**Kick-off: poseable display snake**

We run travelling natural-history workshops and build our own exhibits. Presenters need a jointed snake that they and adult visitors can bend by hand into lifelike poses, and that then stays put on a table. The halls offer no dependable power. We need 20 a year.

**Targets**
- Length when straight: 1.2 to 1.5 m. No more than 40 mm across the flats, so that a hand closes round it. Mass up to 1.1 kg.
- Any 250 mm of body must bend by at least 90°, up, down, left and right.
- With its middle clamped, either half must stay out straight and level under its own weight.
- No joint may need more than 3 N m to move. The same effort at the end of travel should leave no mark.
- It must stand on a table with both ends raised, reaching at least 350 mm, and stay up on a 5° slope.
- Either end must pass for the head.
- Nothing may stand more than 0.5 mm proud of the skin, where it could catch a sleeve.
- It lives in indoor halls, from dry winter heating to damp summers. Joints must keep their hold all year.
- A presenter must be able to restore a slack joint at the venue, from outside, with pocket tools.

**Cost**

Aim for €1,500 each to make, with at most €2,000 of special tooling for the whole run.

**Making it**

We have a general prototype shop with sheet-metal work, welding, printers, lathes, mills, woodworking machines and a spray booth. Our usual suppliers cover mouldings, castings, cut profiles, springs and fasteners.

# The design

**What a level half asks of the first joint**

The hardest static case is one half held out straight from the clamped middle. I allow 950 g for the whole snake, so about 0.45 kg hangs beyond the first joint, with its centre 0.28 m out. That asks 0.45 × 9.81 × 0.28 = 1.24 N m. The joint must hold this in the driest month, yet move at under 3 N m. Joints further out carry less, so they may slip sooner.

Tapering the body helps, because mass near the ends has the longest lever. The links go from 32 mm square in the middle to 21 mm at the tips.

**Two crossed hinges instead of a ball**

A chain of balls and sockets bends every way, but it also rolls, so a raised end could twist over. Its grip depends on a spherical fit that is slow to make. Plain hinges, alternately sideways and up-and-down, do not roll, and their flat rubbing faces can be fitted by hand.

I could give every piece a fork at one end and a tongue at the other. Each piece would then need both slotting and tongue milling. I split the jobs instead: 19 links have only forks, and 18 couplers have only tongues, two each, crossed at 90°. That gives 36 hinges.

Each hinge swings 60° either way. Up-and-down hinges are 79 to 83 mm apart near the middle, except across the middle link, where the gap is 34 + 61 + 34 = 129 mm. Even there, two of them fall within 129 + 79 = 208 mm, so any 250 mm of body bends by at least 120°. The spacing is closer than the target needs, which gives a smoother curve.

The middle link's two pins are parallel, unlike those of the other links. Two halves built alike then end the same way up; with crossed pins here, one of them would be rolled by 90°. Laid in a curve, the middle of the body is the foot for the raised ends.

**Maple, because of mass and moulds**

The links and couplers contain about one litre of solid material. In aluminium that is 2.7 kg, far over the limit. Moulded plastic needs a tool for each of 14 shapes, which the tooling budget rules out at 20 snakes a year. Printed nylon needs no tools, but it creeps under a lasting squeeze, and the squeeze is what holds the pose.

Maple is light, rubs well on itself and can be sanded to fit. The grain runs along each piece. In a link with crossed slots, four corner columns run unbroken past both slot roots and carry the load along the grain. The stock is rift-sawn, so that slots and tongues swell alike.

**Friction that survives the seasons**

A plain screw through the fork would grip in summer and go slack in winter. I put a stack of disc springs under one head, so that the force changes slowly as the wood moves.

The pin is a stainless sleeve nut and screw. The tongue turns on the plain sleeve. Both heads bear on the fork, so posing does not turn the thread, and a nylon patch holds the setting.

At a base hinge the stack gives 199 N. I estimate that the cheeks pass on 87% of it and that the push fit adds 60 N, which makes 233 N on the rim. A shallow recess in the tongue leaves only an outer rim to rub, at a mean radius of about 12.25 mm. With friction of 0.35 on two faces, the hinge slips at 2 × 0.35 × 233 × 0.01225 = 2.0 N m.

There are three grades:
- **Base, 18 hinges:** six discs and an M3 pin, slipping at about 2.0 N m against the 1.24 needed.
- **Arm, 12 hinges:** four thinner discs and an M3 pin, slipping at 0.75 to 1.0 N m. The first of them carries about 0.16 kg at 0.12 m, or 0.19 N m. This grade would droop at the middle link.
- **Tip, 6 hinges:** four small discs and an M2 pin, slipping at about 0.5 N m. Gravity asks almost nothing here; the rest resists knocks.

**Stops cut into the collar**

Each hinge needs a firm stop at both ends of its travel. Each coupler therefore has a square collar with a round seat for the fork's nose and flat ears beside it. At 60° the link's flank lies flat on two ears.

I take 10 MPa as the pressure that dents maple across the grain. A base stop has about 52 mm² of contact at a 6.9 mm lever: 52 × 10 × 6.9 = 3.6 N m, plus 2.0 N m of friction. At the tip coupler the same sum gives only about 1.9 N m. A wider collar there would help, but it would bulge further beyond the 21 mm tip link. So before release, the links at the tip and neck couplers must widen with their collars until the stops bear 3 N m in a dry winter. Those widths are still to be worked out, with their extra weight on the first hinge.

**Making tongues that are never loose**

The stiff cheeks would take up the spring force if a tongue were loose. A fitted tongue is therefore 0.02 mm thicker than its slot. Milling cannot promise that between random pieces: with each rubbing face within ±0.02 mm, a slot and tongue can differ by 0.08 mm from nominal. The mill leaves 0.035 mm of sanding stock on each tongue face, and each tongue is then sanded to its own fork.

All wooden pieces are sawn from planed squares and milled in a vise. A grooving disc cuts the slots, and a round-over cutter shapes the links' long edges and noses. One coupler shape serves eight places, which keeps set-ups down. Sleeve nuts, screws, shims and spring stacks are bought.

Paint goes on before fitting, with rubbing faces and holes masked.

**An open fork for a mouth**

The last link on each side keeps its outer fork empty. Its slot lies between an upper and a lower jaw, so either end reads as an open mouth. The halves are built alike.

**Joining and resetting**

Assembly starts at the middle link and works outward. Ramps inside each fork lead the tight tongue in, and the round seat brings the holes close to line. The sleeve nut, carrying its springs and shim, goes in from one side and the screw from the other. The screw is run in until the springs are flat, then eased by about 0.7 turn at a base hinge. Each hinge is swung to bed it in, and its slip torque is checked with a spring scale.

The hexagon sockets stay open after painting. Two keys of the same size reset a hinge from outside, 2 mm for the M3 pins and 1.3 mm for the M2, and removing one pin frees a link from its neighbour.

**Check against the targets**

- **Length:** met, 1,338 mm over the noses.
- **Section:** met, 33 mm at the widest collars.
- **Mass:** 950 g by estimate; to be weighed.
- **Bend:** met, 120° at the worst place.
- **Level half, all year:** missed by estimate, once the wood has crept. Before that, I estimate 1.4 N m at the loosest fit in a dry winter, against 1.24. The wider end links will raise the 1.24, so this thin margin must be worked out again with their weight. Maple creeps, too: once the push fit has relaxed, a dry winter leaves only the stack's force of about 160 N, and 2 × 0.35 × 0.87 × 160 × 0.01225 = 1.2 N m, a miss. The base hinges therefore need a stronger stack before release, chosen to stay under 3 N m in a damp summer.
- **Effort to move:** to be tested. About 2.2 N m is expected at the tightest fit as set, and about 2.5 N m when damp wood squeezes the present stack further.
- **No mark at the end of travel:** missed at the tip couplers, which dent at about 1.9 N m. The neck couplers reach about 3 N m as set, and fall slightly short in a dry winter, when friction drops.
- **Standing height and slope:** to be tested. I estimate 405 mm and 9.9°.
- **Either end as head:** met.
- **Nothing proud:** missed. The pin heads are flush as set, and the season moves them by less than 0.5 mm, but the square collars stand up to 2 mm above the smaller link beside them. That is the price of longer stops. Their sharp corners stand up to 4.5 mm above the link's rounded edges. Before release, each collar must taper to within 0.5 mm of the link at either end, corners included, which shortens some stops; those must then be worked out again for 3 N m.
- **Resetting:** to be tested. Two hexagon keys of the hinge's size tighten it from outside, and a full set is four keys. If a tongue has worn loose, though, the stiff cheeks take up part of the added force. How much wear the springs' remaining travel can make good is still to be worked out; if it is too little, the cheeks must be made more flexible.
- **Cost:** not costed. Hours and purchases have yet to be priced against the €1,500, and special cutters and jigs against the €2,000. Milled maple without moulds, the shared coupler and bought pin hardware serve it.

Two weak spots remain. A base stack has 0.35 mm left before it is flat, while the 26.35 mm of wood between its seats may swell by 1.4%, or 0.37 mm, from driest to dampest. The hinges should be set in mid-season. The links also close against the ears and can pinch a finger, so presenters must show visitors where to hold. That alone won't do: the gap at the ears is 3.5 mm at most and still nips skin, but the slots, up to 13 mm wide, also take a slim fingertip between tongue and root. Before release, the slot roots must follow the tongue's swing so closely that no fingertip fits there at any angle. The model doesn't yet have any of the changes due before release: it still has the narrower links at the tip and neck couplers, the untapered square collars, the slot roots that let a fingertip in and the weaker base stacks.

design.py (build123d, millimetres) builds the pieces and their assembly, and ends with product, the parts list, where each made piece names the folder of its shop programs. Its other words: bodies: what moves as one, the first standing still; joints: a tree, each at 0 in the pose drawn; stops: copies that meet at the end of a range; order: each copy with the way it comes from, and how far; show: about six seconds of the product at work; yearly: how many are made in a year; spec: the ratings, loads, sizes and flows of such a product; tolerances: datums, sizes and fits that matter, by piece.

FILE: design.py
from collections import defaultdict
from math import acos, atan2, cos, hypot, radians, sin
from typing import NamedTuple

from build123d import *

# Snakie: a wooden snake that is posed by hand; it has no drives, cables or boards.
# 19 links, forked at both ends, and 18 couplers with two crossed tongues make 36 friction hinges.
# In each hinge the fork's cheeks rub on the tongue, wood on wood. Its pin is a sleeve nut and screw with flush, painted heads,
# which ties the cheeks together and squeezes them by a spring under one head; two hexagon keys reset it from outside.
# Every link and coupler lies along its own X, from the middle of the snake toward a tip; its back is +Z, its belly -Z.


class Pin(NamedTuple):
    """A sleeve nut and its screw (a Chicago screw), whose flat heads are alike."""
    thread: float
    pitch: float
    sleeve: float  # the plain outside, on which the tongue turns
    head: float
    head_t: float
    socket: float  # across flats
    screw: float  # length under the head, and depth of the sleeve's thread
    shim: tuple  # bore and outside of the DIN 988 shim ring between spring and wood


class Spring(NamedTuple):
    """One DIN 2093 disc spring."""
    d: float
    bore: float
    thickness: float
    free: float  # height, unloaded


class Pivot(NamedTuple):
    """One grade of friction hinge."""
    name: str
    pin: Pin
    spring: Spring
    discs: int  # in series, bought as a stack with an outer edge at each end: its travel follows the wood through the seasons
    squeeze: float  # of the whole stack, set by the screw
    newtons: float  # at that squeeze


class Link(NamedTuple):
    name: str
    width: float  # square, and twice the radius of the noses
    span: float  # pin to pin
    slot: float  # the tongue is sanded to a push fit in its own fork
    root: float  # how far the slot runs on behind the pin
    window: float  # from the tongue's end to the root of the slot
    edge: float  # radius of the outer edges
    relief: float  # shallow recess in each face of the tongue, so that only its rim rubs
    sleeve: float  # length of the sleeve nut: it bears in both cheeks, and stops 1 or more short of the screw's head
    pivot: Pivot


class Coupler(NamedTuple):
    name: str
    width: float
    span: float  # pin to pin
    inner: Link  # the link on the side of the middle
    outer: Link


M3_PIN = Pin(3, 0.5, 4, 8, 1.2, 2, 10, (4, 8))
M2_PIN = Pin(2, 0.4, 3, 6, 1, 1.3, 8, (3, 6))

# The cheeks grip the tongue's rim, bare maple on maple, by their push fit and by the spring.
BASE_PIVOT = Pivot("Base", M3_PIN, Spring(8, 4.2, 0.4, 0.6), 6, 0.85, 199)  # slips at about 2 N m, and holds half of the snake level
ARM_PIVOT = Pivot("Arm", M3_PIN, Spring(8, 4.2, 0.3, 0.55), 4, 0.6, 102)  # slips at 0.75 to 1 N m
TIP_PIVOT = Pivot("Tip", M2_PIN, Spring(6, 3.2, 0.3, 0.45), 4, 0.3, 84)  # slips at about 0.5 N m

MIDDLE_LINK = Link("Middle link", 32, 61, 13, 16, 2, 5, 21, 28, BASE_PIVOT)
BASE_LINK = Link("Base link", 32, 45, 13, 16, 2, 5, 21, 28, BASE_PIVOT)
FOOT_LINK = Link("Foot link", 32, 49, 13, 16, 2, 5, 21, 28, BASE_PIVOT)
LOWER_LINK = Link("Lower arm link", 31, 36, 13, 15.5, 2.5, 4, 16, 25, ARM_PIVOT)
MID_LINK = Link("Mid arm link", 29, 33, 12, 14.5, 3, 4, 14, 25, ARM_PIVOT)
UPPER_LINK = Link("Upper arm link", 26, 32, 11, 13, 3, 3, 14, 22, ARM_PIVOT)
NECK_LINK = Link("Neck link", 24, 28, 10, 12, 3, 3, 8, 20, TIP_PIVOT)
TIP_LINK = Link("Tip link", 21, 23, 9, 9.5, 2, 3, 8, 18, TIP_PIVOT)

BASE_COUPLER = Coupler("Base coupler", 33, 34, BASE_LINK, BASE_LINK)
LOWER_COUPLER = Coupler("Lower arm coupler", 33, 34, FOOT_LINK, LOWER_LINK)
MID_COUPLER = Coupler("Mid arm coupler", 33, 31, LOWER_LINK, MID_LINK)
UPPER_COUPLER = Coupler("Upper arm coupler", 30, 30, MID_LINK, UPPER_LINK)
NECK_COUPLER = Coupler("Neck coupler", 27, 29, UPPER_LINK, NECK_LINK)
TIP_COUPLER = Coupler("Tip coupler", 24, 28, NECK_LINK, TIP_LINK)

# Each half of the snake, from the middle link outward.
HALF = [(BASE_COUPLER, BASE_LINK), (BASE_COUPLER, BASE_LINK), (BASE_COUPLER, FOOT_LINK), (BASE_COUPLER, FOOT_LINK),
        (LOWER_COUPLER, LOWER_LINK), (MID_COUPLER, MID_LINK), (UPPER_COUPLER, UPPER_LINK), (NECK_COUPLER, NECK_LINK), (TIP_COUPLER, TIP_LINK)]

SWING = 60  # each way from straight; then the link's flank lies flat on the ears of its seats
SEAT_GAP = 0.5  # from a nose to its round seat, which centres the fork to within the lead-in of the tongue's hole
PIN_PLAY = 0.2  # pin holes over the sleeve
HEAD_PLAY = 0.3  # counterbores over the heads
CHAMFER = 0.3  # lead-in of the cheek's hole, the sleeve and the screw
TONGUE_LEAD = 0.5  # lead-in of the tongue's hole
FORK_LEAD = 0.8  # ramp inside each nose, which leads the snug tongue in
FORK_LEAD_SHIFT = 1.5  # the ramp's centre lies this far behind the pin, so that it runs out toward the flanks
FACE_TOLERANCE = 0.02  # plus or minus, of each rubbing face as milled
PUSH_FIT = 0.02  # a fitted tongue is this much thicker than its own slot, within 0.01: it pushes in by hand, with 20 to 60 N at the base
SANDING_STOCK = 0.035  # the mill leaves this on each face of a tongue, so that none comes out loose; it is sanded off in fitting
RELIEF_DEPTH = 0.5
SPRING_BITE = 0.3  # the stack is drawn this far into the shim that it presses
DISC_LAP = 0.02  # neighbouring discs bed into each other by this much
SHIM_T = 0.5
SHIM_PLAY = 0.06  # the shim's bore over its nominal size
SOCKET_DEPTH = 1.2

WOOD = "maple"  # rift-sawn, so that slots and tongues swell alike
DARK_GREEN, OLIVE_GREEN, LEAF_GREEN, YELLOW_GREEN = "#2f4a3c paint", "#44562a paint", "#7f8c2c paint", "#8e8e26 paint"

# The pose: where the middle link lies, then (yaw, pitch) from straight at each coupler, outward.
MIDDLE_HEIGHT, MIDDLE_TURN, MIDDLE_SLOPE, MIDDLE_ROLL = 20.6, 17.5, 1.5, -21.2
POSE = {"right": [(-26, -13), (-22, -8), (-49, 51), (-44, 47), (-22, 21), (31, 3), (37, 20), (20, 18), (48, -19)],
        "left": [(38, -26), (35, 51), (42, 51), (30, 37), (-33, 20), (-26, -13), (2, -38), (15, -33), (21, 43)]}

# Other poses in which it stands on its middle links.
COILED = {"right": [(-24.5, -11.7), (-15.7, -5.8), (-38, 53), (-9, 46), (21, 39), (-17, 11), (-38, -29), (-9, -35), (35, 30)],
          "left": [(31.2, -22.8), (31.2, 46), (33, 53), (0, 33), (18, 34), (28, 24), (-10, 20), (-45, -10), (-45, -40)]}
LYRE = {"right": [(-24.5, -11.7), (-15.7, -5.8), (-46, 51), (-10, 46), (10, 45), (-11, 0), (-19, -20), (-16, -39), (16, -31)],
        "left": [(31.2, -22.8), (31.2, 46), (16, 52), (11, 44), (10, 30), (2, -17), (14, -40), (-16, -46), (-39, -14)]}
FACE_TO_FACE = {"right": [(-28.3, -14.4), (-18.2, -4.5), (-46, 51), (-7, 46), (10, 45), (-6, -10), (-15, -12), (-37, 3), (-45, 12)],
                "left": [(33.1, -23.4), (29.8, 45.9), (16, 52), (-1, 44), (6, 42), (0, -26), (9, -46), (36, -17), (44, 3)]}
REARED_UP = {"right": [(-25, -11.2), (-13.1, -6.3), (-46, 55), (-46, 47), (6, 37), (6, -13), (13, -23), (18, -21), (14, -10)],
             "left": [(29.8, -22), (29.5, 46.2), (48, 55), (1, 43), (2, 4), (-4, -16), (-10, -24), (-12, -25), (-9, -12)]}


def seat_radius(link):
    return link.width / 2 + SEAT_GAP


def ear(link, y):
    """How far behind the pin an ear's flat lies, at y from the coupler's axis: it follows the link's flank at SWING."""
    return (link.width / 2 - y * cos(radians(SWING))) / sin(radians(SWING))


def lip(link):
    """From the coupler's axis to where an ear's flat meets the round seat."""
    return seat_radius(link) * sin(radians(90 - SWING) + acos(link.width / 2 / seat_radius(link)))


def tongue_radius(link):
    return link.root - link.window


def tongue_thickness(link):
    """As fitted."""
    return link.slot + PUSH_FIT


def pin_hole(link):
    return link.pivot.pin.sleeve + PIN_PLAY


def counterbore(link):
    return link.pivot.pin.head + HEAD_PLAY


def stack_height(pivot):
    """Of the disc springs, as set."""
    return pivot.discs * pivot.spring.free - pivot.squeeze


def spring_well(link):
    """Depth of the counterbore that takes the shim, the springs and the sleeve nut's head."""
    return SHIM_T + stack_height(link.pivot) + link.pivot.pin.head_t


def is_mouth(link, fork):
    """The tip link's outer fork stays empty, with a plain hole."""
    return link is TIP_LINK and fork.origin.X > 0


def fork_planes(link):
    """A plane on each pin: z along the pin toward the screw, x toward the nose. The middle link's pins are parallel, all others crossed."""
    inner_axis = (0, 0, 1) if link is MIDDLE_LINK else (0, 1, 0)
    return Plane((0, 0, 0), (-1, 0, 0), inner_axis), Plane((link.span, 0, 0), (1, 0, 0), (0, 0, 1))


def tongue_planes(coupler):
    """A plane on each pin: z along the pin toward the screw, x toward the tongue's end."""
    return Plane((0, 0, 0), (-1, 0, 0), (0, 0, 1)), Plane((coupler.span, 0, 0), (1, 0, 0), (0, 1, 0))


def tongue_tangent(link, width):
    """Where the flank that starts at the collar's corner meets the tongue's round end."""
    radius, corner = tongue_radius(link), (-ear(link, width / 2), width / 2)
    angle = atan2(corner[1], corner[0]) - acos(radius / hypot(*corner))
    return radius * cos(angle), radius * sin(angle)


def link_body(link):
    radius, cheek_face = link.width / 2, link.slot / 2
    with BuildPart() as part:
        Box(link.span, link.width, link.width, align=(Align.MIN, Align.CENTER, Align.CENTER))
        for fork in fork_planes(link):  # round noses
            with BuildSketch(fork):
                Circle(radius)
            extrude(amount=radius, both=True)
        long_edges = part.edges().filter_by(Axis.X)
        nose_edges = part.edges().filter_by(GeomType.CIRCLE)
        fillet(long_edges + nose_edges, link.edge)
        for fork in fork_planes(link):
            with BuildSketch(fork):  # slot
                with Locations((-link.root, 0)):
                    Rectangle(link.root + radius, 2 * link.width, align=(Align.MIN, Align.CENTER))
            extrude(amount=cheek_face, both=True, mode=Mode.SUBTRACT)
            ramp = radius + FORK_LEAD_SHIFT
            behind_pin = fork.origin - fork.x_dir * FORK_LEAD_SHIFT
            with BuildSketch(Plane(behind_pin, fork.y_dir, fork.x_dir)):  # lead-in ramps
                Polygon((ramp - FORK_LEAD, cheek_face), (ramp, cheek_face), (ramp, cheek_face + FORK_LEAD), align=None)
                mirror(about=Plane.XZ)
            revolve(axis=Axis(behind_pin, -fork.z_dir), revolution_arc=180, mode=Mode.SUBTRACT)
            bore, screw_side, nut_side = pin_hole(link) / 2, fork.offset(radius), fork.reverse().offset(radius)
            if is_mouth(link, fork):
                with Locations(screw_side, nut_side):
                    CounterSinkHole(bore, bore + CHAMFER, radius, counter_sink_angle=90)
                continue
            for side, depth in ((screw_side, link.pivot.pin.head_t), (nut_side, spring_well(link))):
                with Locations(side):  # pin hole, with room for a flush head
                    CounterBoreHole(bore, counterbore(link) / 2, depth, radius)
            with Locations(nut_side.offset(-spring_well(link))):  # lead-in for the sleeve
                CounterSinkHole(bore, bore + CHAMFER, 2 * CHAMFER, counter_sink_angle=90)
    return part.part


def coupler_body(coupler):
    half = coupler.width / 2
    with BuildPart() as part:
        with BuildSketch(Plane.YZ.offset(ear(coupler.inner, half))):  # collar
            Rectangle(coupler.width, coupler.width)
        extrude(amount=coupler.span - ear(coupler.inner, half) - ear(coupler.outer, half))
        ends = list(zip(tongue_planes(coupler), (coupler.inner, coupler.outer)))
        for plane, link in ends:
            face, bore = tongue_thickness(link) / 2, pin_hole(link) / 2
            tip_x, lip_x, lip_y = -ear(link, half), -ear(link, lip(link)), lip(link)
            tangent_x, tangent_y = tongue_tangent(link, coupler.width)
            with BuildSketch(plane):  # tongue
                with BuildLine():
                    Polyline((tangent_x, tangent_y), (tip_x, half), (tip_x, -half), (tangent_x, -tangent_y))
                    ThreePointArc((tangent_x, -tangent_y), (tongue_radius(link), 0), (tangent_x, tangent_y))
                make_face()
            extrude(amount=face, both=True)
            for side in (plane, plane.reverse()):
                with BuildSketch(side.offset(face)):  # seat for the fork's nose, between two ears
                    Circle(seat_radius(link))
                    Polygon((tip_x, half), (lip_x, lip_y), (lip_x, -lip_y), (tip_x, -half), align=None)
                extrude(amount=half, mode=Mode.SUBTRACT)
                with BuildSketch(side.offset(face)):  # relief inside the rubbing rim
                    Circle(link.relief / 2)
                extrude(amount=-RELIEF_DEPTH, mode=Mode.SUBTRACT)
                with Locations(side.offset(face - RELIEF_DEPTH)):  # pin hole
                    CounterSinkHole(bore, bore + TONGUE_LEAD, face, counter_sink_angle=90)
    return part.part


def headed_body(pin, shank, length, bore=0):
    """z = 0 is the head's underside; the shank points to -z."""
    with BuildPart() as part:
        Cylinder(pin.head / 2, pin.head_t, align=(Align.CENTER, Align.CENTER, Align.MIN))
        fillet(part.edges().group_by(Axis.Z)[-1], CHAMFER)
        Cylinder(shank / 2, length, align=(Align.CENTER, Align.CENTER, Align.MAX))
        chamfer(part.edges().group_by(Axis.Z)[0], CHAMFER)
        with BuildSketch(Plane.XY.offset(pin.head_t)):  # hexagon socket
            RegularPolygon(pin.socket / 2, 6, major_radius=False)
        extrude(amount=-SOCKET_DEPTH, mode=Mode.SUBTRACT)
        if bore:
            with Locations((0, 0, -length)):  # thread
                Cylinder(bore / 2, pin.screw, align=(Align.CENTER, Align.CENTER, Align.MIN), mode=Mode.SUBTRACT)
    return part.part


def make_sleeve_nut(link):
    pin = link.pivot.pin
    return headed_body(pin, pin.sleeve, link.sleeve, bore=pin.thread)


def make_pivot_screw(pin):
    return headed_body(pin, pin.thread, pin.screw)


def make_shim(pin):
    bore, outside = pin.shim
    with BuildPart() as part:
        with BuildSketch():
            Circle(outside / 2)
            Circle((bore + SHIM_PLAY) / 2, mode=Mode.SUBTRACT)
        extrude(amount=SHIM_T)
    return part.part


def make_disc_spring_stack(pivot):
    """As set, between the shim, whose top is z = 0, and the sleeve nut's head."""
    spring = pivot.spring
    step = (stack_height(pivot) + SPRING_BITE - DISC_LAP) / pivot.discs
    height = step + DISC_LAP
    with BuildPart() as part:
        with BuildSketch(Plane.XZ):
            low, high = spring.d / 2, spring.bore / 2
            for disc in range(pivot.discs):
                with Locations((0, disc * step - SPRING_BITE)):
                    Polygon((low, 0), (low, spring.thickness), (high, height), (high, height - spring.thickness), align=None)
                low, high = high, low
        revolve(axis=Axis.Z)
    return part.part


def make_middle_link():
    return link_body(MIDDLE_LINK)


def make_base_link():
    return link_body(BASE_LINK)


def make_foot_link():
    return link_body(FOOT_LINK)


def make_lower_arm_link():
    return link_body(LOWER_LINK)


def make_mid_arm_link():
    return link_body(MID_LINK)


def make_upper_arm_link():
    return link_body(UPPER_LINK)


def make_neck_link():
    return link_body(NECK_LINK)


def make_tip_link():
    return link_body(TIP_LINK)


def make_base_coupler():
    return coupler_body(BASE_COUPLER)


def make_lower_arm_coupler():
    return coupler_body(LOWER_COUPLER)


def make_mid_arm_coupler():
    return coupler_body(MID_COUPLER)


def make_upper_arm_coupler():
    return coupler_body(UPPER_COUPLER)


def make_neck_coupler():
    return coupler_body(NECK_COUPLER)


def make_tip_coupler():
    return coupler_body(TIP_COUPLER)


CLEAR = 5  # beyond the work, where a piece starts on its way in
LIFTED_TO = 5  # the snake is picked up to swing the hinges of its first couplers from stop to stop
MAKE_WAY = {"right pitch 1": {"left yaw 3": -30}}  # this hinge swings the right arm across, so the left arm is turned aside first
PLACES = defaultdict(list)  # piece: where its copies are
BODIES, JOINTS, STOPS, ORDER = {}, [], [], []


def add_copy(piece, place):
    PLACES[piece].append(place)
    return f"{piece}-{len(PLACES[piece])}"


def placed(piece, shape):
    return [place * shape for place in PLACES[piece]]


def xyz(vector):
    return [round(value, 5) for value in vector]


def sleeve_nut_name(link):
    return f"Sleeve nut M{link.pivot.pin.thread}x{link.sleeve}"


def screw_name(pin):
    return f"Pivot screw M{pin.thread}"


def shim_name(pin):
    return f"Shim {pin.shim[0]}x{pin.shim[1]}"


def stack_name(pivot):
    return f"{pivot.name} disc spring stack"


def pin_hinge(side, kind, number, place, link, fork_body):
    """Pins a fork to a tongue, and lists the hinge with its two stops. Both heads bear on the fork, so posing doesn't turn the thread.
    Springs and shim are threaded on the upright sleeve nut, which holds them; it goes in from below, and the screw from above."""
    name, tongue_body, plane, pin = f"{side} {kind} {number}", f"{side} coupler {number}", Plane(place), link.pivot.pin
    link_copy, coupler_copy = BODIES[fork_body][0], BODIES[tongue_body][0]
    under_head, nut_side = link.width / 2 - pin.head_t, place * Rot(X=180)
    nut = add_copy(sleeve_nut_name(link), nut_side * Pos(Z=under_head))
    stack = add_copy(stack_name(link.pivot), nut_side * Pos(Z=under_head - stack_height(link.pivot)))
    shim = add_copy(shim_name(pin), nut_side * Pos(Z=link.width / 2 - spring_well(link)))
    screw = add_copy(screw_name(pin), place * Pos(Z=under_head))
    BODIES[fork_body] += [nut, stack, shim, screw]
    travel = link.sleeve + CLEAR
    ORDER.extend([{"group": f"{name} pin", "steps": [{"put": [nut]}, *({"put": [ring], "from": xyz(plane.z_dir), "travel": travel} for ring in (stack, shim))]},
                  {"put": [f"@{name} pin"], "from": xyz(-plane.z_dir), "travel": travel},
                  {"put": [screw], "from": xyz(plane.z_dir), "travel": pin.screw + CLEAR}])
    yaw, pitch = POSE[side][number - 1]
    on, moves, axis, angle = (fork_body, tongue_body, plane.z_dir, yaw) if kind == "yaw" else (tongue_body, fork_body, -plane.z_dir, pitch)
    ends = [-SWING - angle, SWING - angle]
    JOINTS.append({"name": name, "type": "hinge", "on": on, "moves": moves, "at": xyz(plane.origin), "axis": xyz(axis), "range": ends, "lifted": number <= LIFTED_TO,
                   "holds_by": [link_copy, coupler_copy]})
    if name in MAKE_WAY:
        JOINTS[-1]["after"] = MAKE_WAY[name]
    STOPS.extend({"joint": name, "at": end, "between": [link_copy, coupler_copy]} for end in ends)


def build_half(side, place):
    """One half of the snake, coupler by coupler; place is the middle link's pin on that side."""
    last_body, last_link = "middle link", MIDDLE_LINK
    for number, ((coupler, link), (yaw, pitch)) in enumerate(zip(HALF, POSE[side]), 1):
        coupler_name, link_name = f"{side} coupler {number}", f"{side} link {number}"
        coupler_place = place * Rot(Z=yaw)
        link_place = coupler_place * Pos(X=coupler.span) * Rot(Y=-pitch)
        inner_pin, outer_pin = (coupler_place * plane.location for plane in tongue_planes(coupler))
        coupler_copy, link_copy = add_copy(coupler.name, coupler_place), add_copy(link.name, link_place)
        BODIES[coupler_name], BODIES[link_name] = [coupler_copy], [link_copy]
        outward = xyz(Plane(coupler_place).x_dir)
        ORDER.append({"put": [coupler_copy], "from": outward, "travel": last_link.width + CLEAR})
        pin_hinge(side, "yaw", number, inner_pin, last_link, last_body)
        ORDER.append({"put": [link_copy], "from": outward, "travel": link.width + CLEAR})
        pin_hinge(side, "pitch", number, outer_pin, link, link_name)
        last_body, last_link, place = link_name, link, link_place * Pos(X=link.span)


MIDDLE = Pos(Z=MIDDLE_HEIGHT) * Rot(Z=MIDDLE_TURN) * Rot(Y=MIDDLE_SLOPE) * Rot(X=MIDDLE_ROLL)
BODIES["middle link"] = [add_copy(MIDDLE_LINK.name, MIDDLE * Pos(X=-MIDDLE_LINK.span / 2))]
ORDER.append({"put": BODIES["middle link"][:1]})
build_half("right", MIDDLE * Pos(X=MIDDLE_LINK.span / 2))
build_half("left", MIDDLE * Rot(Z=180) * Pos(X=MIDDLE_LINK.span / 2))


def move_to(pose):
    """Every hinge's turn from POSE to this one."""
    return {f"{side} {kind} {number}": round(to - start, 1)
            for side in POSE for number, (angles, starts) in enumerate(zip(pose[side], POSE[side]), 1)
            for kind, to, start in zip(("yaw", "pitch"), angles, starts)}


if __name__ == "__main__":
    assembly = Compound(children=[
        *placed("Middle link", make_middle_link()),  # Middle link
        *placed("Base link", make_base_link()),  # Base link
        *placed("Foot link", make_foot_link()),  # Foot link
        *placed("Lower arm link", make_lower_arm_link()),  # Lower arm link
        *placed("Mid arm link", make_mid_arm_link()),  # Mid arm link
        *placed("Upper arm link", make_upper_arm_link()),  # Upper arm link
        *placed("Neck link", make_neck_link()),  # Neck link
        *placed("Tip link", make_tip_link()),  # Tip link
        *placed("Base coupler", make_base_coupler()),  # Base coupler
        *placed("Lower arm coupler", make_lower_arm_coupler()),  # Lower arm coupler
        *placed("Mid arm coupler", make_mid_arm_coupler()),  # Mid arm coupler
        *placed("Upper arm coupler", make_upper_arm_coupler()),  # Upper arm coupler
        *placed("Neck coupler", make_neck_coupler()),  # Neck coupler
        *placed("Tip coupler", make_tip_coupler()),  # Tip coupler
        *placed("Sleeve nut M3x28", make_sleeve_nut(BASE_LINK)),  # Sleeve nut M3x28
        *placed("Sleeve nut M3x25", make_sleeve_nut(LOWER_LINK)),  # Sleeve nut M3x25
        *placed("Sleeve nut M3x22", make_sleeve_nut(UPPER_LINK)),  # Sleeve nut M3x22
        *placed("Sleeve nut M2x20", make_sleeve_nut(NECK_LINK)),  # Sleeve nut M2x20
        *placed("Sleeve nut M2x18", make_sleeve_nut(TIP_LINK)),  # Sleeve nut M2x18
        *placed("Pivot screw M3", make_pivot_screw(M3_PIN)),  # Pivot screw M3
        *placed("Pivot screw M2", make_pivot_screw(M2_PIN)),  # Pivot screw M2
        *placed("Shim 4x8", make_shim(M3_PIN)),  # Shim 4x8
        *placed("Shim 3x6", make_shim(M2_PIN)),  # Shim 3x6
        *placed("Base disc spring stack", make_disc_spring_stack(BASE_PIVOT)),  # Base disc spring stack
        *placed("Arm disc spring stack", make_disc_spring_stack(ARM_PIVOT)),  # Arm disc spring stack
        *placed("Tip disc spring stack", make_disc_spring_stack(TIP_PIVOT)),  # Tip disc spring stack
    ])


def made(name, material, finish):
    return {name: {"folder": name.lower().replace(" ", "_"), "material": material, "finish": finish}}


def thread(pin, male, start, end):
    return [{"male": male, "d": pin.thread, "pitch": pin.pitch, "from": [0, 0, start], "to": [0, 0, end]}]


def rubbing_faces(planes_and_links, fit=0):
    """The two faces of each slot or tongue, by a point on the rubbing rim."""
    return [{"at": xyz(plane.from_local_coords(((link.relief / 2 + tongue_radius(link)) / 2, 0, way * (link.slot + fit) / 2))), "place": FACE_TOLERANCE}
            for plane, link in planes_and_links for way in (1, -1)]


# The heads are touched in with green paint once the hinges are set; their sockets stay open.
PIECES, TOLERANCES = {}, {}
for link, paint in ((MIDDLE_LINK, DARK_GREEN), (BASE_LINK, DARK_GREEN), (FOOT_LINK, LEAF_GREEN), (LOWER_LINK, OLIVE_GREEN),
                    (MID_LINK, OLIVE_GREEN), (UPPER_LINK, OLIVE_GREEN), (NECK_LINK, OLIVE_GREEN), (TIP_LINK, OLIVE_GREEN)):
    pin = link.pivot.pin
    PIECES |= made(link.name, WOOD, paint)
    PIECES[sleeve_nut_name(link)] = {
        "bought": f"sleeve nut M{pin.thread} x {link.sleeve}, sleeve {pin.sleeve}, flat head {pin.head}, hexagon socket {pin.socket}, stainless",
        "material": "stainless steel 303", "finish": OLIVE_GREEN, "threads": thread(pin, False, -link.sleeve, pin.screw - link.sleeve)}
    TOLERANCES[link.name] = {"general": "ISO 2768-m", "features": rubbing_faces((fork, link) for fork in fork_planes(link) if not is_mouth(link, fork))}
for coupler, _ in HALF:
    PIECES |= made(coupler.name, WOOD, YELLOW_GREEN)
    TOLERANCES[coupler.name] = {"general": "ISO 2768-m", "features": rubbing_faces(zip(tongue_planes(coupler), (coupler.inner, coupler.outer)), PUSH_FIT)}
for pin in (M3_PIN, M2_PIN):
    PIECES[screw_name(pin)] = {
        "bought": f"screw M{pin.thread} x {pin.screw} for a sleeve nut, flat head {pin.head}, hexagon socket {pin.socket}, stainless, nylon patch thread lock",
        "material": "stainless steel 304", "finish": OLIVE_GREEN, "threads": thread(pin, True, 0, -pin.screw)}
    PIECES[shim_name(pin)] = {"bought": f"shim ring {pin.shim[0]} x {pin.shim[1]} x {SHIM_T}, steel, DIN 988", "material": "steel strip, cold rolled", "finish": "steel"}
for pivot in (BASE_PIVOT, ARM_PIVOT, TIP_PIVOT):
    spring = pivot.spring
    PIECES[stack_name(pivot)] = {
        "bought": f"disc spring DIN 2093, {spring.d} x {spring.bore} x {spring.thickness}, pre-stacked, {pivot.discs} in series, {pivot.newtons} N at {pivot.squeeze} mm",
        "material": "spring steel 51CrV4", "finish": "phosphated, dark grey", "flexible": True}

product = {
    "name": "Poseable jointed wooden snake",
    "yearly": 20,
    "pieces": PIECES,
    "bodies": BODIES,
    "joints": JOINTS,
    "stops": STOPS,
    "order": ORDER,
    "show": [{"move": move_to(pose), "seconds": 1.3} for pose in (COILED, LYRE, FACE_TO_FACE, REARED_UP, POSE)],
    "tolerances": TOLERANCES,
    "spec": {"grams": 950},
}
